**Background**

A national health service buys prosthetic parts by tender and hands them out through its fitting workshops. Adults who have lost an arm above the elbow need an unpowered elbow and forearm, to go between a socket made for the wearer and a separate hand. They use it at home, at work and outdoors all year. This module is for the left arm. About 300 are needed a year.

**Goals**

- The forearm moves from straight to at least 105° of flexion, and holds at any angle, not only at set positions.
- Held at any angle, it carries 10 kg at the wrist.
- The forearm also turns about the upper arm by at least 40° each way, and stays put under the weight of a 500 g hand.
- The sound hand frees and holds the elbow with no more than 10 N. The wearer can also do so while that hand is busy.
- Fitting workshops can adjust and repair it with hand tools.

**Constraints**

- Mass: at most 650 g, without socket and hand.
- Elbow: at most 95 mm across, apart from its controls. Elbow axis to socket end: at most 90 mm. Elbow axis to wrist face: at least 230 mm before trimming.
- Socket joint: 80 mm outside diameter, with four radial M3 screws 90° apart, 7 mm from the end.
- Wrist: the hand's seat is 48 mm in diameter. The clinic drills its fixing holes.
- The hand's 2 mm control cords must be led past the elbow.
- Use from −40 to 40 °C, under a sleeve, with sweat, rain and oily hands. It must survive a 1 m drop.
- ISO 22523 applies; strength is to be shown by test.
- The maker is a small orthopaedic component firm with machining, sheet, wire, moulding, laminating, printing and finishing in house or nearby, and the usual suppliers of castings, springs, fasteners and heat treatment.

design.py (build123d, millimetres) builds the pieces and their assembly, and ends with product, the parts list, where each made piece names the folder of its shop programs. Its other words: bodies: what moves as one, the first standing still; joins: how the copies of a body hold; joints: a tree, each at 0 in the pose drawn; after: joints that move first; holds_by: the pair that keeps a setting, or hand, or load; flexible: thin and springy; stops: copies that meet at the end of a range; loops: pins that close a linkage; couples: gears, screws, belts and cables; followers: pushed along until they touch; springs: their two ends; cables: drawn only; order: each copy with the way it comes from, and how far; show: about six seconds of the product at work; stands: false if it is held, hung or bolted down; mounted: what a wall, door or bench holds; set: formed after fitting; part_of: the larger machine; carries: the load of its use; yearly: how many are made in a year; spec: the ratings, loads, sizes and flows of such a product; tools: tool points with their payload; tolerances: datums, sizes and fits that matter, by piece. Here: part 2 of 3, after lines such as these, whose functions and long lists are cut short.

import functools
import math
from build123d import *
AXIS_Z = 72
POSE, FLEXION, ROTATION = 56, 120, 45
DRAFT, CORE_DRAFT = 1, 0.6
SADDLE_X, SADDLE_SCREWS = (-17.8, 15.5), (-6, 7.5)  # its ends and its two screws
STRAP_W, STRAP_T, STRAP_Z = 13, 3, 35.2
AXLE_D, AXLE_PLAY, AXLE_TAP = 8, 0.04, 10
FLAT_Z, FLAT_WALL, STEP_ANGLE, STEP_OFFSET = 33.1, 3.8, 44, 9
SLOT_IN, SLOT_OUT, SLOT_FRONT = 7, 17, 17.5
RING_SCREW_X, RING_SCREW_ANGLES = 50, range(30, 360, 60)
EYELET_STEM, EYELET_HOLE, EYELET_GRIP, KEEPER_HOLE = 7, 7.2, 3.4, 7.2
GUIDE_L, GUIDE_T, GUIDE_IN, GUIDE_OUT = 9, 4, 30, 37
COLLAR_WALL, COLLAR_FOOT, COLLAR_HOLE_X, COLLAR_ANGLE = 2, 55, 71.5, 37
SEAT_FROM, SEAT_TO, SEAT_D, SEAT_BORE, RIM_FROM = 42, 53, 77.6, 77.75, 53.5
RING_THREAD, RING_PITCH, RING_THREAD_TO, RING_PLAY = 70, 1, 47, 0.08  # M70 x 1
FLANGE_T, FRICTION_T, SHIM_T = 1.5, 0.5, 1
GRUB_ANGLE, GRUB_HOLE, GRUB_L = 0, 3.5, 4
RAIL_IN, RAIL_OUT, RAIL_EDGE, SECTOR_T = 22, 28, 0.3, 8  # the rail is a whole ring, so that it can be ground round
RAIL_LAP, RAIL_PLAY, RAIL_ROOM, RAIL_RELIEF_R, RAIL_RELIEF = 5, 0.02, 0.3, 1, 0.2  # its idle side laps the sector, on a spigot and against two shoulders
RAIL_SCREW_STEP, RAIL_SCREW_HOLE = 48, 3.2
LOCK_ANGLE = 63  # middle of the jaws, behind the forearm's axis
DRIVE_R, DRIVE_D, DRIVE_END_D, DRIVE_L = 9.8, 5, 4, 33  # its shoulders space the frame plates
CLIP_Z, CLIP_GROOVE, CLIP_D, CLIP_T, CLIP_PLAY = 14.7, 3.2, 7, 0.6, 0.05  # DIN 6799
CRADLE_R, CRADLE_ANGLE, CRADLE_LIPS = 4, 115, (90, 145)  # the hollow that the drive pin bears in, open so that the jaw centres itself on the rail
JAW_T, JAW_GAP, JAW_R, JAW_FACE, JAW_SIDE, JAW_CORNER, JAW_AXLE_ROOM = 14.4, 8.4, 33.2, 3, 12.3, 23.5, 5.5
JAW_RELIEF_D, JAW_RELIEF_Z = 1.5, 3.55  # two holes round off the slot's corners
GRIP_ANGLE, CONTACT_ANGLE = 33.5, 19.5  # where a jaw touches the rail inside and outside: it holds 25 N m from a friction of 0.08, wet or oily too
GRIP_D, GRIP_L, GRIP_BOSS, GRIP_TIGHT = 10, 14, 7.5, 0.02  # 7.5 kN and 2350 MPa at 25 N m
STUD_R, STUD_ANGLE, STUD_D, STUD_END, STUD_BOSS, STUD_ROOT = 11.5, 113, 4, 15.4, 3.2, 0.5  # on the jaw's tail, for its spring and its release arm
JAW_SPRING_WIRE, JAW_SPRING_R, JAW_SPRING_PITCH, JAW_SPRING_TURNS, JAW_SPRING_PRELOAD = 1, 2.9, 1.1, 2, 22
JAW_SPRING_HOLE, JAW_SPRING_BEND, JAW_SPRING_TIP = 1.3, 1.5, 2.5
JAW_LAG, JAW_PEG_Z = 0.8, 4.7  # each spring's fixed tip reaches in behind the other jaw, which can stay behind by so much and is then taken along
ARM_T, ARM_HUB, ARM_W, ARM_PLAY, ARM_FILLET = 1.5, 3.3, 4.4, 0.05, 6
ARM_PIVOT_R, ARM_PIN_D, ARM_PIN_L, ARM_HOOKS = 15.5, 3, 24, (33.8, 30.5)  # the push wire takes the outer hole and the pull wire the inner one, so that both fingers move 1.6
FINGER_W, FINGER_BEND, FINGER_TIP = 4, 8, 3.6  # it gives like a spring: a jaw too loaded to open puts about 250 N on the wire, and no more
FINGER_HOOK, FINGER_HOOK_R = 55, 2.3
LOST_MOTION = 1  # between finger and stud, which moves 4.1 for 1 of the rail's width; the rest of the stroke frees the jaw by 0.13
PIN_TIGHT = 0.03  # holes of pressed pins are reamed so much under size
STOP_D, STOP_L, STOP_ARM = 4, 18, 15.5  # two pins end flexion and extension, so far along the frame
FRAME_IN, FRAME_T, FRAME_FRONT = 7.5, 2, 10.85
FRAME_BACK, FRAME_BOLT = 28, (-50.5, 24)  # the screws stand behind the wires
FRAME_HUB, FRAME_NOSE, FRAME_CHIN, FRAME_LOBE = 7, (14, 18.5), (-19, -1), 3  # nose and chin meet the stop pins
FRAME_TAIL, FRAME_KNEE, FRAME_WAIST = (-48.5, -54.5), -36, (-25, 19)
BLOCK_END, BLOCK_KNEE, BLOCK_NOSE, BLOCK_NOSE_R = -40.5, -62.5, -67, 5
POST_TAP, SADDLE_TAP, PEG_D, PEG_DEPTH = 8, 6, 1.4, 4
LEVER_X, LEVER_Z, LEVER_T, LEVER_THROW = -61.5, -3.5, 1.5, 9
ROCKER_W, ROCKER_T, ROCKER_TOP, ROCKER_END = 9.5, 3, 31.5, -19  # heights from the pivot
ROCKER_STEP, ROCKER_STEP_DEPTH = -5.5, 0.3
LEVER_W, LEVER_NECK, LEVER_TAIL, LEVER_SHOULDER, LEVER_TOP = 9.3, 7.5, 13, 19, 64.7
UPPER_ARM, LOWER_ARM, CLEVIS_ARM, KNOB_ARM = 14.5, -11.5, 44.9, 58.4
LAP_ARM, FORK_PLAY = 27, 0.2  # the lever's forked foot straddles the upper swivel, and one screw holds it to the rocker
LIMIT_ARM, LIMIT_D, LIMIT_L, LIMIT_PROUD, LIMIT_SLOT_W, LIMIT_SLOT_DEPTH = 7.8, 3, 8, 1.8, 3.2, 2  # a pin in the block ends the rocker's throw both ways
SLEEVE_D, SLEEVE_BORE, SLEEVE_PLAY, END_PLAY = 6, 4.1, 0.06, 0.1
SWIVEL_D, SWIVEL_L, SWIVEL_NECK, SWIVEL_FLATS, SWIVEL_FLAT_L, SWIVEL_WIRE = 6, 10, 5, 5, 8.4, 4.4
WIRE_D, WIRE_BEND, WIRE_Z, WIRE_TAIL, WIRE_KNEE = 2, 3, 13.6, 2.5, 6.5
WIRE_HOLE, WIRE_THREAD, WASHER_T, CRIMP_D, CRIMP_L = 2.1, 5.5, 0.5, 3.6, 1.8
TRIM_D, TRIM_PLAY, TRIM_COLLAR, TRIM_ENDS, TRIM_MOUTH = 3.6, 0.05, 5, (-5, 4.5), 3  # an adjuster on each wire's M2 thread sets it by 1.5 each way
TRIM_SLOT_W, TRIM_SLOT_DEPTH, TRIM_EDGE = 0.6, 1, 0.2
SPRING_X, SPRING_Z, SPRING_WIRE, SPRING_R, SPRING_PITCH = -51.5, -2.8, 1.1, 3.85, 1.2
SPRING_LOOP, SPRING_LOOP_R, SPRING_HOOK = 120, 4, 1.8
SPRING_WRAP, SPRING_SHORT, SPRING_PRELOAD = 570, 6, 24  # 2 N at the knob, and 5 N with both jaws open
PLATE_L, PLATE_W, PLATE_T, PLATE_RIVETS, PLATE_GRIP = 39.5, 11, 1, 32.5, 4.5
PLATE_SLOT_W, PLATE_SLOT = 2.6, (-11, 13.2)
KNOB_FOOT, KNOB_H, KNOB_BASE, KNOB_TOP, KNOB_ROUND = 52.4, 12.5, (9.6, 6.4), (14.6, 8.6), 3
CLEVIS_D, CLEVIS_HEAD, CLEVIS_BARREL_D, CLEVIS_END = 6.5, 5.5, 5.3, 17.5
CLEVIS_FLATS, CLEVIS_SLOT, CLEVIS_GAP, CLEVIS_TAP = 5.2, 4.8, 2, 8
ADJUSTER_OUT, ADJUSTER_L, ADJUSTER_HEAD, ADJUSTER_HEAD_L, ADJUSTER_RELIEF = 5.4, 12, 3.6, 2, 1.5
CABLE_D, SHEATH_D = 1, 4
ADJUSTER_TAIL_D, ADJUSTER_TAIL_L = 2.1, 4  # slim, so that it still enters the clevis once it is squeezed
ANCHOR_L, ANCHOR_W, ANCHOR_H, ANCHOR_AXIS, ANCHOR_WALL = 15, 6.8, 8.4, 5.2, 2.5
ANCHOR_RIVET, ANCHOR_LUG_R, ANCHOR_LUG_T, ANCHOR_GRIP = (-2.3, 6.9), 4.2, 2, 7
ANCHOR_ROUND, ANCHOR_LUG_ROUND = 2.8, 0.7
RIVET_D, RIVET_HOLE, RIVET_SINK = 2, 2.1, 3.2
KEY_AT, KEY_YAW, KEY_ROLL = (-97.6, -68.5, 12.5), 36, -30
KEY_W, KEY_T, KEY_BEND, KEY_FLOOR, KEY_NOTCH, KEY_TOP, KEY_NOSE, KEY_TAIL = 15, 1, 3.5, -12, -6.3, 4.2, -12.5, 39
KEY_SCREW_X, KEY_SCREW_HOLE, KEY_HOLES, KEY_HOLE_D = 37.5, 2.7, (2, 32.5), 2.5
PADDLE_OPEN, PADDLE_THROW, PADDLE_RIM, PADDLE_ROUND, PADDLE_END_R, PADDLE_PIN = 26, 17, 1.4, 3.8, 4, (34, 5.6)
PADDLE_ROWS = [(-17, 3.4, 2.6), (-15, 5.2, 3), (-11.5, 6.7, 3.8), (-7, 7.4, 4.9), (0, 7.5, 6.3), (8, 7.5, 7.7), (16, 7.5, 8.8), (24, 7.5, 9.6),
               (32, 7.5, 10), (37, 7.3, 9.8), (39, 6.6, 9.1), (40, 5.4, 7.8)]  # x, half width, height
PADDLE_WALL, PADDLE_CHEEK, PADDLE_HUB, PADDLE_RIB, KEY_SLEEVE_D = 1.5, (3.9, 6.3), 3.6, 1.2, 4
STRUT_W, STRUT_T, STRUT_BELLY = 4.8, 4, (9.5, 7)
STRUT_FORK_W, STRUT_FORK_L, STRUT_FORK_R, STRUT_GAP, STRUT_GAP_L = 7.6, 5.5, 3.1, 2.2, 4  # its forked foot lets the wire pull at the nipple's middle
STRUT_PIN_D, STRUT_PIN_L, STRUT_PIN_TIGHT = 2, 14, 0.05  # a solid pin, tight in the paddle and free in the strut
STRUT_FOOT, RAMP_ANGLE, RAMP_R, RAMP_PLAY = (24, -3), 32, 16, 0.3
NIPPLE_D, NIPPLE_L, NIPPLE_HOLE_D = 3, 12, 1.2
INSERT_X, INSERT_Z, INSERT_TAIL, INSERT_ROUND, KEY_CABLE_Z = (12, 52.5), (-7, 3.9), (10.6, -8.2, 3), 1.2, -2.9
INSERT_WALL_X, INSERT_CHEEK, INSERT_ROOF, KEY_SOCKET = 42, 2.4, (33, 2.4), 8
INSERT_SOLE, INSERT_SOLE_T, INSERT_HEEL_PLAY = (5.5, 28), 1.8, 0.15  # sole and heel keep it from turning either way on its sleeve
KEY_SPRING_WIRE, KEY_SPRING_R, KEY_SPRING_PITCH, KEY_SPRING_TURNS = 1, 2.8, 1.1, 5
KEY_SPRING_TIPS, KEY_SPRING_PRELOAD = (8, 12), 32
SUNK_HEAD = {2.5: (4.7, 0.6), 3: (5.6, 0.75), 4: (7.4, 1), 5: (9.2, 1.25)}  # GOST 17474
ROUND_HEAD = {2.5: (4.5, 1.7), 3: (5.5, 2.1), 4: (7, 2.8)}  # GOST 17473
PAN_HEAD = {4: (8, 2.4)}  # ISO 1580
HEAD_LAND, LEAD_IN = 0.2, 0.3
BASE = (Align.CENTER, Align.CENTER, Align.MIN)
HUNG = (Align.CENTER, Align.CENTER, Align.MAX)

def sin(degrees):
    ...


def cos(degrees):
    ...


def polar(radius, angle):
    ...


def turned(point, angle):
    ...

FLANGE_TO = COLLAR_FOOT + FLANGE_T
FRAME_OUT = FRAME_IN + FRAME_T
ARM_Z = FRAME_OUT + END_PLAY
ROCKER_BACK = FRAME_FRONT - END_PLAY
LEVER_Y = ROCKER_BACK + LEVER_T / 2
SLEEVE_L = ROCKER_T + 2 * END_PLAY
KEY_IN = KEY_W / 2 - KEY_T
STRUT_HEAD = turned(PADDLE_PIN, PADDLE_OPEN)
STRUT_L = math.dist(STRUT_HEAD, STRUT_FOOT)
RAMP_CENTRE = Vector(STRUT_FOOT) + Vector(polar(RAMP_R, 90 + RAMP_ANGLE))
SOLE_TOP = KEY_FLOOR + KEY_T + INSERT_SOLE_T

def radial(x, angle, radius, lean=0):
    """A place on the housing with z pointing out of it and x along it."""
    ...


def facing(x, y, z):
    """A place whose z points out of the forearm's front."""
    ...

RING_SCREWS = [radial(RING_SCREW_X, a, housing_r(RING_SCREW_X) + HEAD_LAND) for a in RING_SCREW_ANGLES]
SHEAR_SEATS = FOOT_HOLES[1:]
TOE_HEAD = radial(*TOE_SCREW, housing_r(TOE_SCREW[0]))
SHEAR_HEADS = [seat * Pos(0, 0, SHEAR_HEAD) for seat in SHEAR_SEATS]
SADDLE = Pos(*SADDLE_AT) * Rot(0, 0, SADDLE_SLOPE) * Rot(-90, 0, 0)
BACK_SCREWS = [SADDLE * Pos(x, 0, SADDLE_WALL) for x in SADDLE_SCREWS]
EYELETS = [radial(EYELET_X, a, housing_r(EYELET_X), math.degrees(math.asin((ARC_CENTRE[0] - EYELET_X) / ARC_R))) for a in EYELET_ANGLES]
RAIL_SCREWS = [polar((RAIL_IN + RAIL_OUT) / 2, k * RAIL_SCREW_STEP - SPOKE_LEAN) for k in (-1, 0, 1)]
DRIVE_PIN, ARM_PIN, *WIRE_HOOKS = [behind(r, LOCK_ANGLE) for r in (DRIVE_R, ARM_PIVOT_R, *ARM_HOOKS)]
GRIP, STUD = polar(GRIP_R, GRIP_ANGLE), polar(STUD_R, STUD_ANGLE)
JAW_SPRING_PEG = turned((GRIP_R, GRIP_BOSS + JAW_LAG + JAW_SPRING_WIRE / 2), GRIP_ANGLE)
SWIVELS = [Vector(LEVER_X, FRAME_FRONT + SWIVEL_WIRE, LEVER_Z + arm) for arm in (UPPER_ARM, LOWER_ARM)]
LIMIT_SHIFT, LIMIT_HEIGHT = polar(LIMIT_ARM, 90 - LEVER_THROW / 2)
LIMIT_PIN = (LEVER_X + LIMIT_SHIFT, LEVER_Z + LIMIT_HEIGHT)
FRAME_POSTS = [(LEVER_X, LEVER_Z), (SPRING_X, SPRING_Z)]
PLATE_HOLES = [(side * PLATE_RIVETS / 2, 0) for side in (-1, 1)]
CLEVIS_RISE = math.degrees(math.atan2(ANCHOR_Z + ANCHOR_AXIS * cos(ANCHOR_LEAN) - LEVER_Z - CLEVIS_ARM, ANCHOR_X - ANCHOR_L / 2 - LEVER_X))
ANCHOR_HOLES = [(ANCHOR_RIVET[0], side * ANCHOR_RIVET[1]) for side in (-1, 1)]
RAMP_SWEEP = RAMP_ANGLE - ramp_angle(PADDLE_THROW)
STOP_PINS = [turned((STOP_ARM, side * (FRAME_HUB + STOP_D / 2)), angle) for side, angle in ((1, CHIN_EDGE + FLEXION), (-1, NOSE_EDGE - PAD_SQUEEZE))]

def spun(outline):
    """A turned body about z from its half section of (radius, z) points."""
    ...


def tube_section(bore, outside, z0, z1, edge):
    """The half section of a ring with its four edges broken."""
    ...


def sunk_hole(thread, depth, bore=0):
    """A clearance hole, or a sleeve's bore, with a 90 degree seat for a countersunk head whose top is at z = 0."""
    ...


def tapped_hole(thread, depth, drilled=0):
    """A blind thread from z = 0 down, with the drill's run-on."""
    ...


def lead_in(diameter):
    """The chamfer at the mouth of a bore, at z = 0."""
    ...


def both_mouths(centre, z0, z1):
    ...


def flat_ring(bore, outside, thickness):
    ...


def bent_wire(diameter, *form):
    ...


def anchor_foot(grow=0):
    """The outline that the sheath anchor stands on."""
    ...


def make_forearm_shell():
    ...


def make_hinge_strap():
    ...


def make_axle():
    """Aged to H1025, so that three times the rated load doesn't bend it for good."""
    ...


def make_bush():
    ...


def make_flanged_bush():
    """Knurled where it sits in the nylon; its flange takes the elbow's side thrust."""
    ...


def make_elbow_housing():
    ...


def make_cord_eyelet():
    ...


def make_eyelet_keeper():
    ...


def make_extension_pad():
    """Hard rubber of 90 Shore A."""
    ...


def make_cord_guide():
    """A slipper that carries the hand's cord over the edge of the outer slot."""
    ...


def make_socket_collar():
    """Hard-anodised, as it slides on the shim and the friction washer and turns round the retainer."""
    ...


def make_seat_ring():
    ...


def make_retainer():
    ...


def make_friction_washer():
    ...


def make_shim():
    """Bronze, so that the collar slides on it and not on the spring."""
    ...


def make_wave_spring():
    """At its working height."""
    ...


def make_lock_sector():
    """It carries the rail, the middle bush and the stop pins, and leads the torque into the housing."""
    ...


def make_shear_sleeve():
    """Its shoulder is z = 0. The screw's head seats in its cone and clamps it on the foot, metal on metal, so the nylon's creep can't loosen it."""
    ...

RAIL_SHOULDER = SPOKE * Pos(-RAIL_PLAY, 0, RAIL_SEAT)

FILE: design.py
def make_lock_rail():
    """Stainless, hardened through, as the lap bends nearly as hard as the jaws' way; so it has no threads. Both round faces are then ground in one holding."""
    with BuildPart() as rail:
        add(spun(tube_section(2 * RAIL_IN, 2 * RAIL_OUT, -SECTOR_T / 2, SECTOR_T / 2, RAIL_EDGE)))
        with Locations(RAIL_SHOULDER):
            Box(RAIL_OUT, 2 * RAIL_OUT, SECTOR_T, align=(Align.MIN, Align.CENTER, Align.MAX), mode=Mode.SUBTRACT)
        with Locations(RAIL_SHOULDER * facing(RAIL_RELIEF_R, 0, RAIL_RELIEF - RAIL_RELIEF_R)):  # a relief rounds the shoulder's root
            Cylinder(RAIL_RELIEF_R, 2 * RAIL_OUT, mode=Mode.SUBTRACT)
        with Locations(*RAIL_SCREWS):
            Hole(RAIL_SCREW_HOLE / 2)
    return rail.part


def tangents(a, ra, b, rb):
    """Where the line on the right of the way from circle a to circle b touches them."""
    angle = math.degrees(math.atan2(b[1] - a[1], b[0] - a[0]) - math.acos((ra - rb) / math.dist(a, b)))
    return [(c[0] + r * cos(angle), c[1] + r * sin(angle)) for c, r in ((a, ra), (b, rb))]


def cradle_point(angle):
    return Vector(DRIVE_R, 0) - Vector(polar(CRADLE_R - DRIVE_D / 2, CRADLE_ANGLE)) + Vector(polar(CRADLE_R, angle))


def jaw_outline(tail):
    """Only one cheek has the tail."""
    corner, (outer_lip, inner_lip) = (JAW_CORNER, JAW_SIDE), [tuple(cradle_point(a))[:2] for a in CRADLE_LIPS]
    heel, toe = [(math.sqrt(JAW_R**2 - y**2), y) for y in (JAW_FACE, JAW_SIDE)]
    with BuildSketch() as outline:
        with BuildLine():
            ThreePointArc(inner_lip, cradle_point(CRADLE_ANGLE), outer_lip)
            Line(outer_lip, heel)
            RadiusArc(heel, toe, -JAW_R)
            Line(toe, corner)
            flank = Line(*tangents(corner, 0, GRIP, GRIP_BOSS))
            back = Line(*tangents(GRIP, GRIP_BOSS, *((STUD, STUD_BOSS) if tail else (inner_lip, 0))))
            TangentArc(flank @ 1, back @ 0, tangent=flank % 1)
            if tail:
                belly = tangents(STUD, STUD_BOSS, (0, 0), -JAW_AXLE_ROOM), tangents((0, 0), -JAW_AXLE_ROOM, inner_lip, 0)
                TangentArc(back @ 1, belly[0][0], tangent=back % 1)
                TangentArc(belly[0][1], belly[1][0], tangent=Line(*belly[0]) % 1)
                Line(*belly[1])
        make_face()
        fillet(outline.vertices().sort_by_distance(corner)[0], 3.5)
        fillet([outline.vertices().sort_by_distance(p)[0] for p in (heel, toe)], 0.8)
    return outline.sketch


JAW_RELIEFS = [Rot(0, 0, CONTACT_ANGLE) * facing(RAIL_OUT, 0, side * JAW_RELIEF_Z) for side in (-1, 1)]


def make_lock_jaw():
    """A hardened stainless fork over the rail: its ground floor bears on the outer face, a bearing roller on the inner one."""
    with BuildPart() as jaw:
        extrude(jaw_outline(False), amount=JAW_T / 2, both=True)
        extrude(Plane.XY.offset(-JAW_T / 2) * jaw_outline(True), amount=(JAW_T - JAW_GAP) / 2, dir=(0, 0, 1))
        with Locations(Rot(0, 0, CONTACT_ANGLE)):
            Box(2 * RAIL_OUT, 2 * RAIL_OUT, JAW_GAP, mode=Mode.SUBTRACT)
        with Locations(*JAW_RELIEFS):
            Cylinder(JAW_RELIEF_D / 2, 2 * JAW_SIDE, mode=Mode.SUBTRACT)
        with Locations((*STUD, -JAW_T / 2)):
            Cylinder(STUD_D / 2, STUD_END - JAW_T / 2, align=HUNG)
        fillet(jaw.edges().filter_by(GeomType.CIRCLE).filter_by(lambda e: abs(e.radius - STUD_D / 2) < 0.01).sort_by(Axis.Z)[-1], STUD_ROOT)
        with Locations((*GRIP, JAW_T / 2)):
            add(lead_in(GRIP_D), mode=Mode.SUBTRACT)
            Hole((GRIP_D - GRIP_TIGHT) / 2)
    return jaw.part


def drive_section():
    """One end of the drive pin, from its shoulder."""
    end, groove, top, tip = DRIVE_END_D / 2, CLIP_GROOVE / 2, CLIP_Z + CLIP_T + CLIP_PLAY, DRIVE_L / 2
    return [(DRIVE_D / 2, FRAME_IN), (end, FRAME_IN), (end, CLIP_Z), (groove, CLIP_Z), (groove, top), (end, top), (end, tip - LEAD_IN), (end - LEAD_IN, tip), (0, tip)]


def make_drive_pin():
    """Hardened and ground. Its ends are pressed through the frame plates, and carry the jaw springs."""
    return spun([*drive_section(), *[(r, -z) for r, z in reversed(drive_section())]])


def finger_outline():
    """About the stud, with x pointing away from the elbow axis; the stud slides on its flat face."""
    root, side = turned((ARM_PIVOT_R - STUD[0], -STUD[1]), -STUD_ANGLE)
    face, inner, outer = STUD_D / 2 + LOST_MOTION, side + FINGER_W / 2, side - FINGER_W / 2
    with BuildSketch() as finger:
        with BuildLine():
            edge = FilletPolyline((root, inner), (face, inner), (face, 0), radius=FINGER_BEND)
            back = FilletPolyline((root, outer), (face + FINGER_TIP, outer), (face + FINGER_TIP, 0), radius=FINGER_BEND + FINGER_W)
            hook, nail = [CenterArc((face - FINGER_HOOK_R, 0), r, 0, FINGER_HOOK) for r in (FINGER_HOOK_R, FINGER_HOOK_R + FINGER_TIP)]
            TangentArc(hook @ 1, nail @ 1, tangent=hook % 1)
            Line(edge @ 0, back @ 0)
        make_face()
    return finger.sketch


def arm_outline():
    with BuildSketch() as outline:
        with Locations(Pos(*STUD) * Rot(0, 0, STUD_ANGLE)):
            add(finger_outline())
        SlotCenterPoint(((ARM_PIVOT_R + ARM_HOOKS[0]) / 2, 0), (ARM_PIVOT_R, 0), ARM_W)
        fillet(outline.vertices().sort_by_distance((ARM_PIVOT_R, ARM_W))[0], FINGER_BEND)
        with Locations((ARM_PIVOT_R, 0)):
            Circle(ARM_HUB)
        fillet(outline.vertices().filter_by(lambda v: abs(math.hypot(v.X - ARM_PIVOT_R, v.Y) - ARM_HUB) < 0.01), ARM_FILLET)
    return outline.sketch


ARM_HOLES = [((ARM_PIVOT_R, 0), ARM_PIN_D + ARM_PLAY), *[((r, 0), WIRE_HOLE) for r in ARM_HOOKS]]


def make_release_arm():
    """Its finger pushes the jaw's stud toward the elbow axis, and its hooked tip curls round the stud. Its hub lies under the jaw's spring."""
    with BuildPart() as arm:
        extrude(arm_outline(), amount=ARM_T)
        for centre, diameter in ARM_HOLES:
            with Locations(centre):
                Hole(diameter / 2)
    return arm.part


def jaw_spring_form():
    """One tip passes through the frame plate, behind the other jaw; the other leg presses on the stud, so that the jaw cocks and stays against the drive pin."""
    peg, stud = Vector(JAW_SPRING_PEG[0] - DRIVE_R, -JAW_SPRING_PEG[1]), Vector(STUD[0] - DRIVE_R, STUD[1])
    first, last = math.sqrt(peg.length**2 - JAW_SPRING_R**2), math.sqrt(stud.length**2 - (JAW_SPRING_R + (STUD_D + JAW_SPRING_WIRE) / 2) ** 2)
    heading = math.degrees(math.atan2(-peg.Y, -peg.X) - math.acos(first / peg.length))
    wrap = round(360 * JAW_SPRING_TURNS + math.degrees(math.atan2(stud.Y, stud.X) + math.acos(last / stud.length)) - heading, 1)
    start, level = JAW_PEG_Z, ARM_Z + ARM_T + END_PLAY + JAW_SPRING_WIRE / 2
    moves = [("FEED", round(level - start - JAW_SPRING_BEND, 2)), ("BEND", 90, JAW_SPRING_BEND), ("FEED", round(first - JAW_SPRING_BEND, 2)), ("TURN", -90),
             ("COIL", wrap, JAW_SPRING_R, -JAW_SPRING_PITCH), ("FEED", round(last + JAW_SPRING_TIP, 2))]
    return (JAW_SPRING_PEG[0], -JAW_SPRING_PEG[1], -start), (0, 0, -1), (*polar(1, heading), 0), moves


def make_jaw_spring():
    return bent_wire(JAW_SPRING_WIRE, *jaw_spring_form())


def frame_outline():
    knee, back = (FRAME_KNEE, FRAME_FRONT), (FRAME_TAIL[0], FRAME_BACK)
    with BuildSketch() as outline:
        with BuildLine():
            edge = Polyline(tangents(FRAME_NOSE, FRAME_LOBE, FRAME_WAIST, 0)[0], FRAME_WAIST, back, (FRAME_TAIL[1], FRAME_BACK), (FRAME_TAIL[1], FRAME_BOLT[1] - 2), (FRAME_TAIL[0], FRAME_FRONT), knee,
                            tangents(knee, 0, FRAME_CHIN, FRAME_LOBE)[1])
            chin, nose = Line(*tangents(FRAME_CHIN, FRAME_LOBE, (0, 0), FRAME_HUB)), Line(*tangents((0, 0), FRAME_HUB, FRAME_NOSE, FRAME_LOBE))
            for before, after in ((edge, chin), (chin, nose), (nose, edge)):
                TangentArc(before @ 1, after @ 0, tangent=before % 1)
        make_face()
        fillet(outline.vertices().filter_by(lambda v: v.X < FRAME_CHIN[0] - FRAME_LOBE), 2)
    return outline.sketch


FRAME_PEGS = [turned((JAW_SPRING_PEG[0], side * JAW_SPRING_PEG[1]), 180 - LOCK_ANGLE) for side in (-1, 1)]
FRAME_HOLES = [((0, 0), AXLE_D), (FRAME_BOLT, 4.1), (DRIVE_PIN, DRIVE_END_D - PIN_TIGHT), (ARM_PIN, ARM_PIN_D - PIN_TIGHT), *[(p, JAW_SPRING_HOLE) for p in FRAME_PEGS]]


def make_frame_plate():
    with BuildPart() as plate:
        extrude(frame_outline(), amount=FRAME_T)
        for centre, diameter in FRAME_HOLES:
            with Locations(centre):
                Hole(diameter / 2)
        with Locations(*both_mouths((0, 0), 0, FRAME_T)):
            add(lead_in(AXLE_D), mode=Mode.SUBTRACT)
    return plate.part


def block_outline():
    nose, low, high = (BLOCK_NOSE, LEVER_Z + 1), (BLOCK_KNEE, -FRAME_IN), (BLOCK_KNEE, FRAME_IN)
    with BuildSketch() as outline:
        with BuildLine():
            edge = Polyline((BLOCK_NOSE, -FRAME_IN), (BLOCK_END, -FRAME_IN), (BLOCK_END, FRAME_IN), high, tangents(high, 0, nose, BLOCK_NOSE_R)[1])
            TangentArc(edge @ 1, edge @ 0, tangent=edge % 1)
        make_face()
        fillet(outline.vertices().filter_by(lambda v: v.X > low[0] - 0.1), 1)
    return outline.sketch


SPRING_PEG = (SPRING_X + turned((SPRING_SHORT, -SPRING_R), SPRING_WRAP - 540)[0], SPRING_Z + turned((SPRING_SHORT, -SPRING_R), SPRING_WRAP - 540)[1])
BLOCK = facing(0, FRAME_FRONT, 0)
BLOCK_BACK = BLOCK.inverse() * SADDLE


def make_frame_block():
    """Its front face is z = 0."""
    with BuildPart() as block:
        extrude(block_outline(), amount=-30)
        split(bisect_by=Plane(BLOCK_BACK), keep=Keep.BOTTOM)
        with Locations(*FRAME_POSTS):
            add(tapped_hole(4, POST_TAP), mode=Mode.SUBTRACT)
        with Locations(*[BLOCK_BACK * Pos(x, 0) for x in SADDLE_SCREWS]):
            add(tapped_hole(4, SADDLE_TAP), mode=Mode.SUBTRACT)
        with Locations(SPRING_PEG):
            Hole(PEG_D / 2, PEG_DEPTH)
        with Locations(LIMIT_PIN):
            Hole((LIMIT_D - PIN_TIGHT) / 2, LIMIT_L - LIMIT_PROUD)
        with Locations(facing(FRAME_BOLT[0], 0, FRAME_FRONT - FRAME_BOLT[1])):
            Cylinder(2, 2 * FRAME_IN, mode=Mode.SUBTRACT)
    return block.part


def wire_corners(which):
    """The corners of a release wire: from its threaded end square through its swivel, then straight to its hook in the arm."""
    swivel, side = SWIVELS[which], 1 - 2 * which
    hook = Vector(*WIRE_HOOKS[which], side * WIRE_Z)
    along = Vector(hook.X - swivel.X, 0, hook.Z - swivel.Z).normalized()
    return [swivel - along * WIRE_TAIL, swivel + along * WIRE_KNEE, hook, Vector(hook.X, hook.Y, side * (FRAME_OUT - CRIMP_L))]


def release_wire(which):
    tail, knee, *rest = wire_corners(which)
    with BuildPart() as wire:
        with BuildLine() as path:
            FilletPolyline(tail, knee, *rest, radius=WIRE_BEND)
        with BuildSketch(Plane(tail, z_dir=knee - tail)):
            Circle(WIRE_D / 2)
        sweep(path=path.wire())
    return wire.part


def make_push_wire():
    return release_wire(0)


def make_pull_wire():
    return release_wire(1)


def make_crimp_sleeve():
    return flat_ring(WIRE_D, CRIMP_D, CRIMP_L)


def swivel_section():
    neck, barrel = (SWIVEL_NECK - SLEEVE_PLAY) / 2, SWIVEL_D / 2
    return [(1.5, -SWIVEL_L), (barrel - 0.3, -SWIVEL_L), (barrel, 0.3 - SWIVEL_L), (barrel, 0), (neck, 0), (neck, SLEEVE_L - 0.3), (neck - 0.3, SLEEVE_L), (1.5, SLEEVE_L)]


SWIVEL_BORE = facing(0, 0, -SWIVEL_WIRE)


def make_wire_swivel():
    """Turns in the rocker. The adjuster's collar bears on one flat, and a set screw from behind keeps the adjuster from turning."""
    with BuildPart() as swivel:
        add(spun(swivel_section()))
        with Locations(SWIVEL_BORE):
            Cylinder((TRIM_D + TRIM_PLAY) / 2, 2 * SWIVEL_D, mode=Mode.SUBTRACT)
        with Locations((0, 0, SWIVEL_FLAT_L - SWIVEL_L)):
            with GridLocations(1, SWIVEL_FLATS + 2, 1, 2):
                Box(SWIVEL_D, 2, SWIVEL_L, align=HUNG, mode=Mode.SUBTRACT)
    return swivel.part


def trim_outside(side):
    """A wire adjuster's outside, from its plain end to its collar. The swivel's middle is z = 0, and the elbow lies toward +z."""
    (plain, end), body, collar, edge = TRIM_ENDS[::side], TRIM_D / 2, TRIM_COLLAR / 2, side * TRIM_EDGE
    return [(body - TRIM_EDGE, plain), (body, plain + edge), (body, side * SWIVEL_FLATS / 2), (collar, side * SWIVEL_FLATS / 2), (collar, end - edge), (collar - TRIM_EDGE, end)]


def wire_adjuster(side):
    """Tapped like a spoke's nipple: its plain mouth covers the root of the wire's thread, and its slot faces the wrist."""
    tail, nose = TRIM_ENDS
    bore = [(WIRE_HOLE / 2, nose), (WIRE_HOLE / 2, nose - TRIM_MOUTH), (WIRE_D / 2, nose - TRIM_MOUTH), (WIRE_D / 2, tail)]
    with BuildPart() as adjuster:
        add(spun([*trim_outside(side)[::side], *bore]))
        with Locations((0, 0, tail)):
            Box(TRIM_COLLAR, TRIM_SLOT_W, TRIM_SLOT_DEPTH, align=BASE, mode=Mode.SUBTRACT)
    return adjuster.part


def make_push_adjuster():
    """Its collar lies on the elbow's side of the swivel, which pushes it."""
    return wire_adjuster(1)


def make_pull_adjuster():
    """Its collar lies on the wrist's side of the swivel, which pulls it."""
    return wire_adjuster(-1)


def make_pivot_sleeve():
    return spun(tube_section(SLEEVE_BORE, SLEEVE_D - SLEEVE_PLAY, 0, SLEEVE_L, 0.2))


def lever_outline():
    with BuildSketch() as outline:
        side = [(LEVER_W / 2, LEVER_TAIL), (LEVER_W / 2, LEVER_SHOULDER), (LEVER_NECK / 2, LEVER_SHOULDER + 4), (LEVER_NECK / 2, LEVER_TOP)]
        Polygon(*side, *[(-x, y) for x, y in reversed(side)], align=None)
        fillet(outline.vertices().group_by(Axis.Y)[-1], 3)
        with Locations((0, UPPER_ARM - SWIVEL_D / 2)):
            SlotCenterToCenter(SWIVEL_D, SWIVEL_D + FORK_PLAY, rotation=90, mode=Mode.SUBTRACT)
        fillet(outline.vertices().group_by(Axis.Y)[0], 0.6)
    return outline.sketch


def rocker_outline():
    with BuildSketch() as outline:
        with Locations((0, (ROCKER_TOP + ROCKER_END) / 2)):
            SlotOverall(ROCKER_TOP - ROCKER_END, ROCKER_W, rotation=90)
    return outline.sketch


LEVER_HOLES = [(LAP_ARM, 2.5), (CLEVIS_ARM, 3), (KNOB_ARM, 2.5)]
ROCKER_HOLES = [(0, SLEEVE_D), (UPPER_ARM, SWIVEL_NECK), (LOWER_ARM, SWIVEL_NECK)]


def make_lock_lever():
    """It goes in last, through the slot, and comes out again without upsetting the lock."""
    with BuildPart() as lever:
        extrude(lever_outline(), amount=LEVER_T)
        for y, diameter in LEVER_HOLES:
            with Locations((0, y)):
                Hole(diameter / 2)
    return lever.part


def limit_slot():
    with BuildSketch() as slot:
        with Locations((0, LIMIT_HEIGHT)):
            SlotOverall(2 * LIMIT_SHIFT + LIMIT_D, LIMIT_SLOT_W)
    return slot.sketch


def make_rocker():
    """Its back is z = 0."""
    with BuildPart() as rocker:
        extrude(rocker_outline(), amount=ROCKER_T)
        extrude(limit_slot(), amount=LIMIT_SLOT_DEPTH, mode=Mode.SUBTRACT)
        with Locations((0, ROCKER_STEP, ROCKER_T)):
            Box(ROCKER_W, ROCKER_STEP - ROCKER_END, ROCKER_STEP_DEPTH, align=(Align.CENTER, Align.MAX, Align.MAX), mode=Mode.SUBTRACT)
        for y, diameter in ROCKER_HOLES:
            with Locations((0, y)):
                Hole(diameter / 2)
        with Locations((0, LAP_ARM, ROCKER_T)):
            add(sunk_hole(2.5, ROCKER_T), mode=Mode.SUBTRACT)
    return rocker.part


def lever_spring_form():
    """Start, heading, side of the first bend and moves, about the coil's axis, with the block's face at z = 0."""
    elbow = (2 + SPRING_LOOP_R * sin(SPRING_LOOP), SPRING_R + SPRING_LOOP_R * (1 - cos(SPRING_LOOP)))
    leg = (LEVER_X + (ROCKER_W + SPRING_WIRE) / 2 - SPRING_X - elbow[0]) / cos(SPRING_LOOP)
    high, sunk = SPRING_WIRE / 2 + 0.05 + SPRING_PITCH * SPRING_WRAP / 360, PEG_DEPTH - 1
    moves = [("FEED", round(sunk + high - SPRING_HOOK, 2)), ("BEND", 90, SPRING_HOOK), ("FEED", SPRING_SHORT - SPRING_HOOK), ("TURN", -90), ("COIL", SPRING_WRAP, SPRING_R, SPRING_PITCH),
             ("FEED", 2), ("TURN", 180), ("BEND", SPRING_LOOP, SPRING_LOOP_R), ("FEED", round(leg - SPRING_HOOK, 2)), ("TURN", 90), ("BEND", 90, SPRING_HOOK), ("FEED", 1)]
    return (SPRING_PEG[0] - SPRING_X, SPRING_PEG[1] - SPRING_Z, -sunk), (0, 0, 1), (*turned((-1, 0), SPRING_WRAP - 540), 0), moves


def make_lever_spring():
    return bent_wire(SPRING_WIRE, *lever_spring_form())


def plate_outline():
    with BuildSketch() as outline:
        SlotOverall(PLATE_L, PLATE_W)
        with Locations((sum(PLATE_SLOT) / 2, 0)):
            RectangleRounded(PLATE_SLOT[1] - PLATE_SLOT[0], PLATE_SLOT_W, 0.5, mode=Mode.SUBTRACT)
    return outline.sketch


def make_lever_plate():
    with BuildPart() as plate:
        extrude(plate_outline(), amount=PLATE_T)
        with Locations(*[(*p, PLATE_T) for p in PLATE_HOLES]):
            CounterSinkHole(RIVET_HOLE / 2, RIVET_SINK / 2, counter_sink_angle=90)
    return plate.part


KNOB_WAIST = KNOB_H - KNOB_ROUND
KNOB_SCREW = Pos(0, 3.9, KNOB_ARM - KNOB_FOOT) * Rot(-90, 0, 0)

def knob_slot():
    with BuildPart() as slot:
        with BuildSketch():
            Rectangle(LEVER_NECK + 0.4, LEVER_T + 0.35)
        extrude(amount=KNOB_H, taper=0.6)
    return slot.part


def knob_blank():
    """The knob as it leaves the mould, which parts at its widest."""
    with BuildPart() as knob:
        for z, size, corner in ((0, KNOB_BASE, 1.2), (KNOB_WAIST, KNOB_TOP, KNOB_ROUND + 0.2)):
            with BuildSketch(Plane.XY.offset(z)):
                RectangleRounded(*size, corner)
        loft()
        with BuildSketch(Plane.XY.offset(KNOB_WAIST)):
            RectangleRounded(*KNOB_TOP, KNOB_ROUND + 0.2)
        extrude(amount=KNOB_ROUND, taper=2)
        fillet(knob.edges().group_by(Axis.Z)[-1], KNOB_ROUND - 0.2)
        add(knob_slot(), mode=Mode.SUBTRACT)
    return knob.part


def make_knob():
    with BuildPart() as knob:
        add(knob_blank())
        with Locations(KNOB_SCREW):
            add(sunk_hole(2.5, 10), mode=Mode.SUBTRACT)
    return knob.part


def make_clevis():
    """Its pin is at the origin and its barrel runs along z."""
    with BuildPart() as clevis:
        with BuildSketch(Plane.XZ):
            with BuildLine():
                ball = CenterArc((0, 0), CLEVIS_D / 2, -90, 90)
                Polyline(ball @ 1, (CLEVIS_D / 2, CLEVIS_HEAD), (CLEVIS_BARREL_D / 2, CLEVIS_HEAD + (CLEVIS_D - CLEVIS_BARREL_D) / 2), (CLEVIS_BARREL_D / 2, CLEVIS_END - 0.3),
                         (CLEVIS_BARREL_D / 2 - 0.3, CLEVIS_END), (0, CLEVIS_END), ball @ 0)
            make_face()
        revolve(axis=Axis.Z)
        with Locations((0, 0, CLEVIS_SLOT)):
            Box(CLEVIS_D, CLEVIS_GAP, 10, align=HUNG, mode=Mode.SUBTRACT)
            with GridLocations(1, CLEVIS_FLATS + 2, 1, 2):
                Box(CLEVIS_D, 2, 10, align=HUNG, mode=Mode.SUBTRACT)
        with Locations(Rot(90, 0, 0)):
            Cylinder(1.25, CLEVIS_D, mode=Mode.SUBTRACT)
        with Locations((0, 0, CLEVIS_END)):
            add(tapped_hole(3, CLEVIS_TAP, CLEVIS_END - CLEVIS_SLOT), mode=Mode.SUBTRACT)
    return clevis.part


def adjuster_section():
    head, bore, neck = ADJUSTER_HEAD / 2, CABLE_D / 2 + 0.05, ADJUSTER_L - ADJUSTER_HEAD_L
    return [(bore, -ADJUSTER_TAIL_L), (ADJUSTER_TAIL_D / 2, -ADJUSTER_TAIL_L), (ADJUSTER_TAIL_D / 2, 0), (1.15, 0), (1.5, 0.35), (1.5, neck - ADJUSTER_RELIEF), (1.15, neck - ADJUSTER_RELIEF), (1.15, neck), (head, neck), (head, ADJUSTER_L - 0.4), (head - 0.4, ADJUSTER_L), (bore, ADJUSTER_L)]


def make_cable_adjuster():
    """Soft copper, whose tail is crimped on the wire."""
    return spun(adjuster_section())


def anchor_blank():
    with BuildPart() as anchor:
        extrude(anchor_foot(), amount=ANCHOR_LUG_T, taper=2)
        fillet(anchor.edges().group_by(Axis.Z)[-1], ANCHOR_LUG_ROUND)
        with BuildSketch():
            Rectangle(ANCHOR_L, ANCHOR_W)
        extrude(amount=ANCHOR_H, taper=2)
        fillet(anchor.edges().filter_by(Axis.X).group_by(Axis.Z)[-1], ANCHOR_ROUND)
        with Locations(*ANCHOR_HOLES):
            Hole(RIVET_HOLE / 2)
    return anchor.part


def sheath_socket(depth, wall, beyond=1):
    """The sheath's seat, open toward +z, and the wire's way through its floor."""
    seat, way = SHEATH_D / 2, CABLE_D / 2 + 0.25
    return spun([(0, beyond), (seat + 0.12, beyond), (seat + 0.12, 0), (seat, -depth), (way + 0.05, -depth), (way, -depth - wall), (0, -depth - wall)])


ANCHOR_SOCKET = Pos(ANCHOR_L / 2, 0, ANCHOR_AXIS) * Rot(0, 90, 0)


def make_sheath_anchor():
    with BuildPart() as anchor:
        add(anchor_blank())
        with Locations(ANCHOR_SOCKET):
            add(sheath_socket(ANCHOR_L - ANCHOR_WALL, ANCHOR_WALL), mode=Mode.SUBTRACT)
    return anchor.part


# ---------------------------------------------------------------- underarm key
KEY_SHEER = KEY_FLOOR + KEY_T + KEY_BEND  # where the channel's sides begin


def key_side():
    """The outline of each side of the channel, above its bend."""
    low = KEY_NOTCH
    with BuildSketch() as side:
        with BuildLine():
            Polyline((KEY_NOSE, KEY_SHEER), (KEY_NOSE, low + 0.6), (-8.6, -3.2), (-8.2, -4.4))
            dip = ThreePointArc((-8.2, -4.4), (-6.3, low), (-4.4, -4.6))
            Line(dip @ 1, polar(KEY_TOP, 175))
            ear = CenterArc((0, 0), KEY_TOP, 175, -162)
            FilletPolyline(ear @ 1, (5.7, low), (11.6, low), (18.6, KEY_TOP), (KEY_SCREW_X, KEY_TOP), radius=1)
            tail = TangentArc((KEY_SCREW_X, KEY_TOP), (43.5, -3.5), tangent=(1, 0))
            Polyline(tail @ 1, (KEY_TAIL, KEY_SHEER + 0.2), (KEY_TAIL, KEY_SHEER))  # the slant stops at the bend
            Line((KEY_TAIL, KEY_SHEER), (KEY_NOSE, KEY_SHEER))
        make_face()
    return side.sketch


KEY_LACES = [Pos(x, side * (KEY_IN - KEY_BEND), KEY_SHEER) * Rot(side * -135, 0, 0) * Pos(0, 0, KEY_BEND + KEY_T) for x in KEY_HOLES for side in (-1, 1)]


def make_key_channel():
    with BuildPart() as channel:
        with BuildSketch(Plane.YZ.offset(KEY_NOSE)):
            with Locations((0, KEY_SHEER)):
                SlotCenterToCenter(2 * (KEY_IN - KEY_BEND), 2 * (KEY_BEND + KEY_T))
                SlotCenterToCenter(2 * (KEY_IN - KEY_BEND), 2 * KEY_BEND, mode=Mode.SUBTRACT)
                Rectangle(2 * KEY_W, KEY_W, align=(Align.CENTER, Align.MIN), mode=Mode.SUBTRACT)
        extrude(amount=KEY_TAIL - KEY_NOSE)
        for y in (KEY_IN, -KEY_W / 2):
            extrude(Plane.XZ.offset(y) * key_side(), amount=KEY_T, dir=(0, -1, 0))
        with Locations(facing(0, 0, 0), facing(KEY_SCREW_X, 0, 0)):
            Cylinder(KEY_SCREW_HOLE / 2, KEY_W, mode=Mode.SUBTRACT)
        with Locations(*KEY_LACES):  # holes by which it is laced to the socket
            Cylinder(KEY_HOLE_D / 2, 4, mode=Mode.SUBTRACT)
    return channel.part


@functools.cache
def paddle_body(wall):
    """The paddle, or the hollow under it."""
    *middle, (end, *tip) = PADDLE_ROWS[3:-3] + PADDLE_ROWS[-1:] if wall else PADDLE_ROWS
    rows = [(x, half - wall, top - wall) for x, half, top in (*middle, (end - wall, *tip))]
    with BuildPart() as body:
        for k, (x, half, top) in enumerate(rows):
            lean = {0: 3, len(rows) - 1: -3}.get(k, 0)
            with BuildSketch(Plane((x, 0, PADDLE_RIM - wall), x_dir=(0, 1, 0), z_dir=(cos(lean), 0, -sin(lean)))) as section:
                high = top - PADDLE_RIM + wall
                Trapezoid(2 * half, high, 87, align=(Align.CENTER, Align.MIN))
                fillet(section.vertices().group_by(Axis.Y)[-1], min(PADDLE_ROUND, 0.8 * high) - wall)
        loft()
    return body.part


def ear_rooms():
    """The notches in the paddle's skirt for the channel's ears."""
    with BuildPart() as rooms:
        for side in (-1, 1):
            with BuildSketch(Plane.XZ.offset(side * PADDLE_CHEEK[1])):
                Circle(KEY_TOP + 0.5)
            extrude(amount=side * 2)
    return rooms.part


def paddle_corner():
    """What rounds off the skirt at the paddle's free end."""
    start = PADDLE_ROWS[-1][0] - PADDLE_END_R
    with BuildPart() as corner:
        with BuildSketch(Plane.XY.offset(PADDLE_RIM)):
            with Locations((start, 0)):
                Rectangle(PADDLE_END_R + 2, KEY_W + 2, align=(Align.MIN, Align.CENTER))
        extrude(amount=PADDLE_END_R, taper=5)
        with Locations(facing(start, 0, PADDLE_RIM + PADDLE_END_R)):
            Cylinder(PADDLE_END_R, 2 * KEY_W, mode=Mode.SUBTRACT)
    return corner.part


def paddle_blank():
    with BuildPart() as paddle:
        add(paddle_body(0))
        add(paddle_body(PADDLE_WALL), mode=Mode.SUBTRACT)
        with BuildPart(mode=Mode.PRIVATE) as webs:  # cheeks for the pivot and ribs beside the strut
            for side in (-1, 1):
                with BuildSketch(Plane.XZ.offset(side * PADDLE_CHEEK[0])):
                    Circle(PADDLE_HUB)
                    Polygon(polar(PADDLE_HUB, 165), polar(PADDLE_HUB, 15), (5.2, PADDLE_RIM + 0.3), (5.4, 6.2), (-5.2, 4.2), (-5, PADDLE_RIM + 0.3), align=None)
                extrude(amount=side * (PADDLE_CHEEK[1] - PADDLE_CHEEK[0]))
                with BuildSketch(Plane.XY.offset(PADDLE_PIN[1] - 2.6)):
                    with Locations((PADDLE_PIN[0], side * (STRUT_T / 2 + 0.35 + PADDLE_RIB / 2))):
                        Rectangle(6, PADDLE_RIB)
                extrude(amount=6, taper=-DRAFT)
        add(webs.part & paddle_body(0.5))
        add(split(webs.part, Plane.XY.offset(PADDLE_RIM), Keep.BOTTOM, mode=Mode.PRIVATE))
        add([ear_rooms(), paddle_corner()], mode=Mode.SUBTRACT)
    return paddle.part


PADDLE_HOLES = [((0, 0), KEY_SLEEVE_D + 0.1), (PADDLE_PIN, STRUT_PIN_D - STRUT_PIN_TIGHT)]


def make_key_paddle():
    with BuildPart() as paddle:
        add(paddle_blank())
        for (x, z), diameter in PADDLE_HOLES:
            with Locations(facing(x, 0, z)):
                Cylinder(diameter / 2, 2 * KEY_W, mode=Mode.SUBTRACT)
    return paddle.part


STRUT_EYES = [(0, NIPPLE_D + 0.3), (STRUT_L, STRUT_PIN_D + 0.3)]


def make_key_strut():
    with BuildPart() as strut:
        with BuildSketch(Plane.XY.offset(-STRUT_T / 2)):
            with Locations((STRUT_L / 2, 0)):
                SlotCenterToCenter(STRUT_L, STRUT_W + 0.2)
            Polygon((0, 0), (STRUT_L, 0), (STRUT_L, STRUT_W / 2), STRUT_BELLY, (1, STRUT_W / 2), align=None)
        extrude(amount=STRUT_T)
        with BuildSketch():
            Circle(STRUT_FORK_R)
            SlotCenterPoint((STRUT_FORK_L / 2, 0), (0, 0), STRUT_W + 0.2)
        extrude(amount=STRUT_FORK_W / 2, both=True)
        with Locations((STRUT_GAP_L, 0)):
            Box(STRUT_L, STRUT_L, STRUT_GAP, align=(Align.MAX, Align.CENTER, Align.CENTER), mode=Mode.SUBTRACT)
        for x, diameter in STRUT_EYES:
            with Locations((x, 0)):
                Hole(diameter / 2)
    return strut.part


def make_wire_nipple():
    """The wire is threaded through its cross hole, up to a swaged bead."""
    with BuildPart() as nipple:
        Cylinder(NIPPLE_D / 2, NIPPLE_L)
        chamfer(nipple.edges().filter_by(GeomType.CIRCLE), 0.3)
        with Locations(Rot(0, 90, 0)):
            Cylinder(NIPPLE_HOLE_D / 2, NIPPLE_D, mode=Mode.SUBTRACT)
    return nipple.part


INSERT_SOCKET = Pos(INSERT_X[1], 0, KEY_CABLE_Z) * Rot(0, 90, 0)


def insert_room():
    """The hollow between the insert's cheeks, open above in front of the roof."""
    nose, top = INSERT_SOLE[0], INSERT_Z[1]
    with BuildPart() as room:
        with BuildSketch(Plane.XZ):
            Polygon((nose, SOLE_TOP), (KEY_TAIL, SOLE_TOP), (INSERT_WALL_X, INSERT_Z[0]), (INSERT_WALL_X, INSERT_ROOF[1]), INSERT_ROOF, (INSERT_ROOF[0], top), (nose, top), align=None)
        extrude(amount=KEY_IN - INSERT_CHEEK, both=True)
    return room.part


def insert_blank():
    (x0, x1), (z0, z1), half, floor = INSERT_X, INSERT_Z, KEY_IN - 0.15, KEY_FLOOR + KEY_T
    with BuildPart() as insert:
        with BuildSketch(Plane.XY.offset(z0)):
            with Locations((x0, 0)):
                Rectangle(INSERT_WALL_X + 1.5 - x0, 2 * half, align=(Align.MIN, Align.CENTER))
        extrude(amount=z1 - z0)
        with BuildSketch(Plane.XZ):  # the cheeks fall away under the paddle, and the roof to the tail
            Polygon((x0 - 1, -3.5), (x0 + 9, z1), (INSERT_WALL_X - 1.5, z1), (INSERT_WALL_X + 2, 0), (INSERT_WALL_X + 2, z1 + 1), (x0 - 1, z1 + 1), align=None)
        extrude(amount=KEY_W, both=True, mode=Mode.SUBTRACT)
        # The tail, whose heel drops behind the channel's floor and butts on its end
        for x, width, bottom, top in ((KEY_TAIL + INSERT_HEEL_PLAY, 2 * half - 0.6, KEY_FLOOR, INSERT_TAIL[2]), (x1, *INSERT_TAIL[:2], INSERT_TAIL[2] - 1)):
            with BuildSketch(Plane((x, 0, bottom), x_dir=(0, 1, 0), z_dir=(1, 0, 0))):
                RectangleRounded(width, top - bottom, 3.5, align=(Align.CENTER, Align.MIN))
        loft()
        fillet(insert.faces().sort_by(Axis.X)[-1].edges(), INSERT_ROUND)
        with BuildSketch(Plane.YZ.offset(INSERT_SOLE[0])) as sole:  # a sole ties the cheeks, and the key's spring presses it on the channel's floor
            with Locations((0, floor)):
                Rectangle(2 * half, z0 - floor, align=(Align.CENTER, Align.MIN))
            fillet(sole.vertices().group_by(Axis.Y)[0], KEY_BEND)
        extrude(amount=INSERT_SOLE[1] - INSERT_SOLE[0])
        add(insert_room(), mode=Mode.SUBTRACT)
    return insert.part


def insert_ways():
    """The ramp that the nipple runs in, whose ends stop the paddle, and the sleeve's hole, across the insert."""
    short = math.degrees((RAMP_PLAY / 2 - 0.02) / RAMP_R)
    with BuildSketch(Plane.XZ) as ways:
        with BuildLine(mode=Mode.PRIVATE):
            ramp = CenterArc(RAMP_CENTRE, RAMP_R, RAMP_ANGLE - 90 - short, 2 * short - RAMP_SWEEP)
        SlotArc(ramp, NIPPLE_D + RAMP_PLAY)
        with Locations((KEY_SCREW_X, 0)):
            Circle(KEY_SLEEVE_D / 2 + 0.1)
    return ways.sketch


def make_key_insert():
    with BuildPart() as insert:
        add(insert_blank())
        extrude(insert_ways(), amount=KEY_W, both=True, mode=Mode.SUBTRACT)
        with Locations(INSERT_SOCKET):
            add(sheath_socket(KEY_SOCKET, INSERT_X[1] - KEY_SOCKET - INSERT_WALL_X + 0.5), mode=Mode.SUBTRACT)
    return insert.part


def make_key_sleeve():
    return spun(tube_section(2.5, KEY_SLEEVE_D, -KEY_IN, KEY_IN, 0.2))


def key_spring_form():
    """One tip lies on the insert's sole, the other under the paddle's roof."""
    roof = next(a[2] + (b[2] - a[2]) * (KEY_SPRING_TIPS[1] - a[0]) / (b[0] - a[0]) for a, b in zip(PADDLE_ROWS, PADDLE_ROWS[1:]) if b[0] > KEY_SPRING_TIPS[1]) - PADDLE_WALL
    low = (KEY_SPRING_TIPS[0], SOLE_TOP + 0.4 * KEY_SPRING_WIRE)
    high = turned((KEY_SPRING_TIPS[1], roof - KEY_SPRING_WIRE / 2), PADDLE_OPEN)
    first, last = [math.sqrt(math.hypot(*tip) ** 2 - KEY_SPRING_R**2) for tip in (low, high)]
    heading = math.degrees(math.atan2(-low[1], -low[0]) + math.atan2(KEY_SPRING_R, first))
    wrap = round(360 * KEY_SPRING_TURNS + heading - math.degrees(math.atan2(high[1], high[0]) - math.atan2(KEY_SPRING_R, last)), 1)
    moves = [("FEED", round(first, 2)), ("COIL", wrap, KEY_SPRING_R, KEY_SPRING_PITCH), ("FEED", round(last, 2))]
    return (*low, KEY_SPRING_PITCH * wrap / 720), (*polar(1, heading), 0), (*polar(1, heading - 90), 0), moves


def make_key_spring():
    return bent_wire(KEY_SPRING_WIRE, *key_spring_form())


# ---------------------------------------------------------------- standard parts
def slotted_screw(thread, length, head, crown, sunk=False):
    """The shank points to -z from the face that bears on the work; a countersunk head has its rim's top at z = 0."""
    r, rim = thread / 2, head / 2
    under = [(r, r - rim - HEAD_LAND), (rim, -HEAD_LAND), (rim, 0)] if sunk else [(r, 0), (rim, 0), (rim, crown / 4)]
    with BuildPart() as screw:
        with BuildSketch(Plane.XZ):
            with BuildLine():
                side = Polyline((0, crown), (0, -length), (r - 0.3, -length), (r, 0.3 - length), *under)
                TangentArc(side @ 0, side @ 1, tangent=(1, 0))
            make_face()
        revolve(axis=Axis.Z)
        with Locations((0, 0, crown - 0.4 * thread)):
            Box(head, 0.26 * thread, crown + thread, align=BASE, mode=Mode.SUBTRACT)
    return screw.part


def make_sunk_screw(thread, length):
    return slotted_screw(thread, length, *SUNK_HEAD[thread], sunk=True)


def make_round_screw(thread, length):
    return slotted_screw(thread, length, *ROUND_HEAD[thread])


def make_pan_screw(thread, length):
    return slotted_screw(thread, length, *PAN_HEAD[thread])


def make_set_screw():
    with BuildPart() as screw:
        add(spun([(0, -GRUB_L), (1.15, -GRUB_L), (1.5, 0.35 - GRUB_L), (1.5, 0), (0, 0)]))
        with BuildSketch():
            RegularPolygon(0.75, 6, major_radius=False)
        extrude(amount=-1.2, mode=Mode.SUBTRACT)
    return screw.part


def make_dowel(diameter, length):
    with BuildPart() as dowel:
        Cylinder(diameter / 2, length, align=BASE)
        chamfer(dowel.edges().filter_by(GeomType.CIRCLE), min(diameter / 10, 0.4))
    return dowel.part


def make_washer():
    return flat_ring(3.2, 7, WASHER_T)


def make_e_clip():
    with BuildPart() as clip:
        with BuildSketch():
            Circle(CLIP_D / 2)
            Circle(CLIP_GROOVE / 2, mode=Mode.SUBTRACT)
            Rectangle(CLIP_D, CLIP_GROOVE - 0.5, align=(Align.MIN, Align.CENTER), mode=Mode.SUBTRACT)
        extrude(amount=CLIP_T)
    return clip.part


def rivet(grip, sunk):
    """As set, with a snap head on its tail."""
    r, rim, crown = RIVET_D / 2, 1.75, 1.2
    with BuildPart() as body:
        with BuildSketch(Plane.XZ):
            with BuildLine():
                top = [(0, 0), (RIVET_SINK / 2, 0), (r, r - RIVET_SINK / 2)] if sunk else [(rim, 0), (r, 0)]
                side = Polyline(*top, (r, -grip), (rim, -grip))
                TangentArc((0, -grip - crown), side @ 1, tangent=(1, 0))
                if not sunk:
                    TangentArc((0, crown), side @ 0, tangent=(1, 0))
                Line((0, -grip - crown), (0, 0 if sunk else crown))
            make_face()
        revolve(axis=Axis.Z)
    return body.part


def make_anchor_rivet():
    return rivet(ANCHOR_GRIP, False)


def make_plate_rivet():
    return rivet(PLATE_GRIP, True)


# ---------------------------------------------------------------- places in the product
FORE = Pos(0, 0, AXIS_Z)
UPPER = FORE * Rot(0, 0, -POSE)
RING = UPPER * Location(Plane((0, 0, 0), x_dir=(0, 1, 0), z_dir=(1, 0, 0)))
SIDES = [FORE, FORE * Rot(180, 0, 0)]
LOCK = FORE * Rot(0, 0, 180 - LOCK_ANGLE)
JAWS = [LOCK, LOCK * Rot(180, 0, 0)]
ROCKER = FORE * facing(LEVER_X, ROCKER_BACK, LEVER_Z)
KNOB = FORE * Pos(LEVER_X, LEVER_Y, LEVER_Z + KNOB_FOOT)
CLEVIS = FORE * Pos(LEVER_X, LEVER_Y, LEVER_Z + CLEVIS_ARM) * Rot(0, 90 - CLEVIS_RISE, 0)
WIRE_WAYS = [(knee - tail).normalized() for tail, knee, *_ in map(wire_corners, (0, 1))]
SWIVEL_PLACES = [FORE * facing(p.X, FRAME_FRONT, p.Z) * Rot(0, 0, 90 + math.degrees(math.atan2(w.Z, w.X))) for p, w in zip(SWIVELS, WIRE_WAYS)]
TRIM_PLACES = [place * SWIVEL_BORE for place in SWIVEL_PLACES]
TRIM_LOCK = Rot(180, 0, 0) * Pos(0, 0, SWIVEL_WIRE + TRIM_D / 2 + GRUB_L)
CLIPS = [place * Pos(DRIVE_R, 0, -CLIP_Z - CLIP_T) * Rot(0, 0, 180) for place in JAWS]
SPRING = FORE * facing(SPRING_X, FRAME_FRONT, SPRING_Z)
KEY = Pos(*KEY_AT) * Rot(0, 0, KEY_YAW) * Rot(KEY_ROLL, 0, 0)
PADDLE = KEY * Rot(0, -PADDLE_OPEN, 0)
NIPPLE = KEY * facing(STRUT_FOOT[0], 0, STRUT_FOOT[1])
STRUT = NIPPLE * Rot(0, 0, math.degrees(math.atan2(STRUT_HEAD[1] - STRUT_FOOT[1], STRUT_HEAD[0] - STRUT_FOOT[0])))
KEY_POSTS = [KEY * facing(x, 0, 0) for x in (0, KEY_SCREW_X)]
SCREWS = {"Pivot screw, thread lock": (make_sunk_screw, 5, 10), "Ring screw, thread lock": (make_sunk_screw, 3, 6), "Sector screw, thread lock": (make_sunk_screw, 4, 9),
          "Lever screw, thread lock": (make_sunk_screw, 2.5, 6), "Frame screw, thread lock": (make_pan_screw, 4, 10), "Back screw, thread lock": (make_sunk_screw, 4, 8), "Block screw, thread lock": (make_round_screw, 4, 8),
          "Wire screw, thread lock": (make_round_screw, 3, 5), "Small screw, thread lock": (make_round_screw, 2.5, 5), "Rail screw, thread lock": (make_round_screw, 3, SECTOR_T),
          "Sleeve screw, thread lock": (make_sunk_screw, 4, 10)}

if __name__ == "__main__":
    pivot_screw, ring_screw, sector_screw, lever_screw, frame_screw, back_screw, block_screw, wire_screw, small_screw, rail_screw, sleeve_screw = [make(*size) for make, *size in SCREWS.values()]
    strap, flanged_bush, eyelet, keeper, pad = make_hinge_strap(), make_flanged_bush(), make_cord_eyelet(), make_eyelet_keeper(), make_extension_pad()
    jaw, frame_plate, swivel, sleeve, key_sleeve = make_lock_jaw(), make_frame_plate(), make_wire_swivel(), make_pivot_sleeve(), make_key_sleeve()
    arm, jaw_spring, set_screw, shear_sleeve = make_release_arm(), make_jaw_spring(), make_set_screw(), make_shear_sleeve()
    assembly = Compound(children=[
        RING * make_socket_collar(),  # Socket collar-1
        RING * make_seat_ring(),  # Seat ring-1
        RING * make_retainer(),  # Retainer-1
        RING * Pos(0, 0, FLANGE_TO) * make_friction_washer(),  # Friction washer-1
        RING * Pos(0, 0, COLLAR_FOOT - SHIM_T) * make_shim(),  # Shim-1
        RING * Pos(0, 0, SEAT_TO) * make_wave_spring(),  # Wave spring-1
        UPPER * radial(RING_SCREW_X, GRUB_ANGLE, RING_THREAD / 2 + GRUB_L) * set_screw,  # Set screw, thread lock-1
        UPPER * make_elbow_housing(),  # Elbow housing-1
        *[UPPER * place * ring_screw for place in RING_SCREWS],  # Ring screw, thread lock
        *[UPPER * place * eyelet for place in EYELETS],  # Cord eyelet
        *[UPPER * place * Pos(0, 0, -EYELET_GRIP) * Rot(180, 0, 0) * keeper for place in EYELETS],  # Eyelet keeper
        *[UPPER * Pos(0, 0, z) * pad for z in (SLOT_IN, -SLOT_OUT)],  # Extension pad
        UPPER * Pos(SLOT_FRONT - GUIDE_L, -GUIDE_IN, GUIDE_T - SLOT_OUT) * Rot(180, 0, 0) * make_cord_guide(),  # Cord guide-1
        *[UPPER * place * flanged_bush for place in both_mouths((0, 0), -FLAT_Z, FLAT_Z)],  # Flanged bush
        UPPER * make_bush(),  # Bush-1
        UPPER * make_lock_sector(),  # Lock sector-1
        UPPER * make_lock_rail(),  # Lock rail-1
        *[UPPER * Pos(*p, SECTOR_T / 2) * rail_screw for p in RAIL_SCREWS],  # Rail screw, thread lock
        *[UPPER * Pos(*p, -STOP_L / 2) * make_dowel(STOP_D, STOP_L) for p in STOP_PINS],  # Stop pin
        *[UPPER * place * shear_sleeve for place in SHEAR_SEATS],  # Shear sleeve
        *[UPPER * place * sleeve_screw for place in SHEAR_HEADS],  # Sleeve screw, thread lock
        UPPER * TOE_HEAD * sector_screw,  # Sector screw, thread lock-1
        FORE * make_forearm_shell(),  # Forearm shell-1
        *[side * Pos(0, 0, STRAP_Z) * strap for side in SIDES],  # Hinge strap
        *[side * Pos(0, 0, STRAP_Z + STRAP_T) * Rot(0, 0, 50) * pivot_screw for side in SIDES],  # Pivot screw, thread lock
        FORE * make_axle(),  # Axle-1
        *[FORE * Pos(0, 0, z) * frame_plate for z in (FRAME_IN, -FRAME_OUT)],  # Frame plate
        FORE * BLOCK * make_frame_block(),  # Frame block-1
        FORE * BLOCK * Pos(*LIMIT_PIN, LIMIT_PROUD - LIMIT_L) * make_dowel(LIMIT_D, LIMIT_L),  # Limit pin-1
        *[FORE * Pos(*FRAME_BOLT) * Rot(a, 0, 0) * Pos(0, 0, FRAME_OUT) * block_screw for a in (0, 180)],  # Block screw, thread lock
        *[FORE * place * back_screw for place in BACK_SCREWS],  # Back screw, thread lock
        *[FORE * facing(x, FRAME_FRONT, z) * sleeve for x, z in FRAME_POSTS],  # Pivot sleeve
        *[FORE * facing(x, FRAME_FRONT - SLEEVE_L, z) * Rot(0, 0, 90) * frame_screw for x, z in FRAME_POSTS],  # Frame screw, thread lock
        *[place * jaw for place in JAWS],  # Lock jaw
        *[place * Pos(*GRIP, -GRIP_L / 2) * make_dowel(GRIP_D, GRIP_L) for place in JAWS],  # Grip roller
        FORE * Pos(*DRIVE_PIN) * make_drive_pin(),  # Drive pin-1
        FORE * Pos(*ARM_PIN, -ARM_PIN_L / 2) * make_dowel(ARM_PIN_D, ARM_PIN_L),  # Arm pin-1
        *[place * Pos(0, 0, -ARM_Z - ARM_T) * arm for place in JAWS],  # Release arm
        *[place * jaw_spring for place in JAWS],  # Jaw spring
        *[place * make_e_clip() for place in CLIPS],  # E-clip
        FORE * make_push_wire(),  # Push wire-1
        FORE * make_pull_wire(),  # Pull wire-1
        *[FORE * Pos(*hook, z) * make_crimp_sleeve() for hook, z in zip(WIRE_HOOKS, (FRAME_OUT - CRIMP_L, -FRAME_OUT))],  # Crimp sleeve
        *[place * swivel for place in SWIVEL_PLACES],  # Wire swivel
        TRIM_PLACES[0] * make_push_adjuster(),  # Push adjuster-1
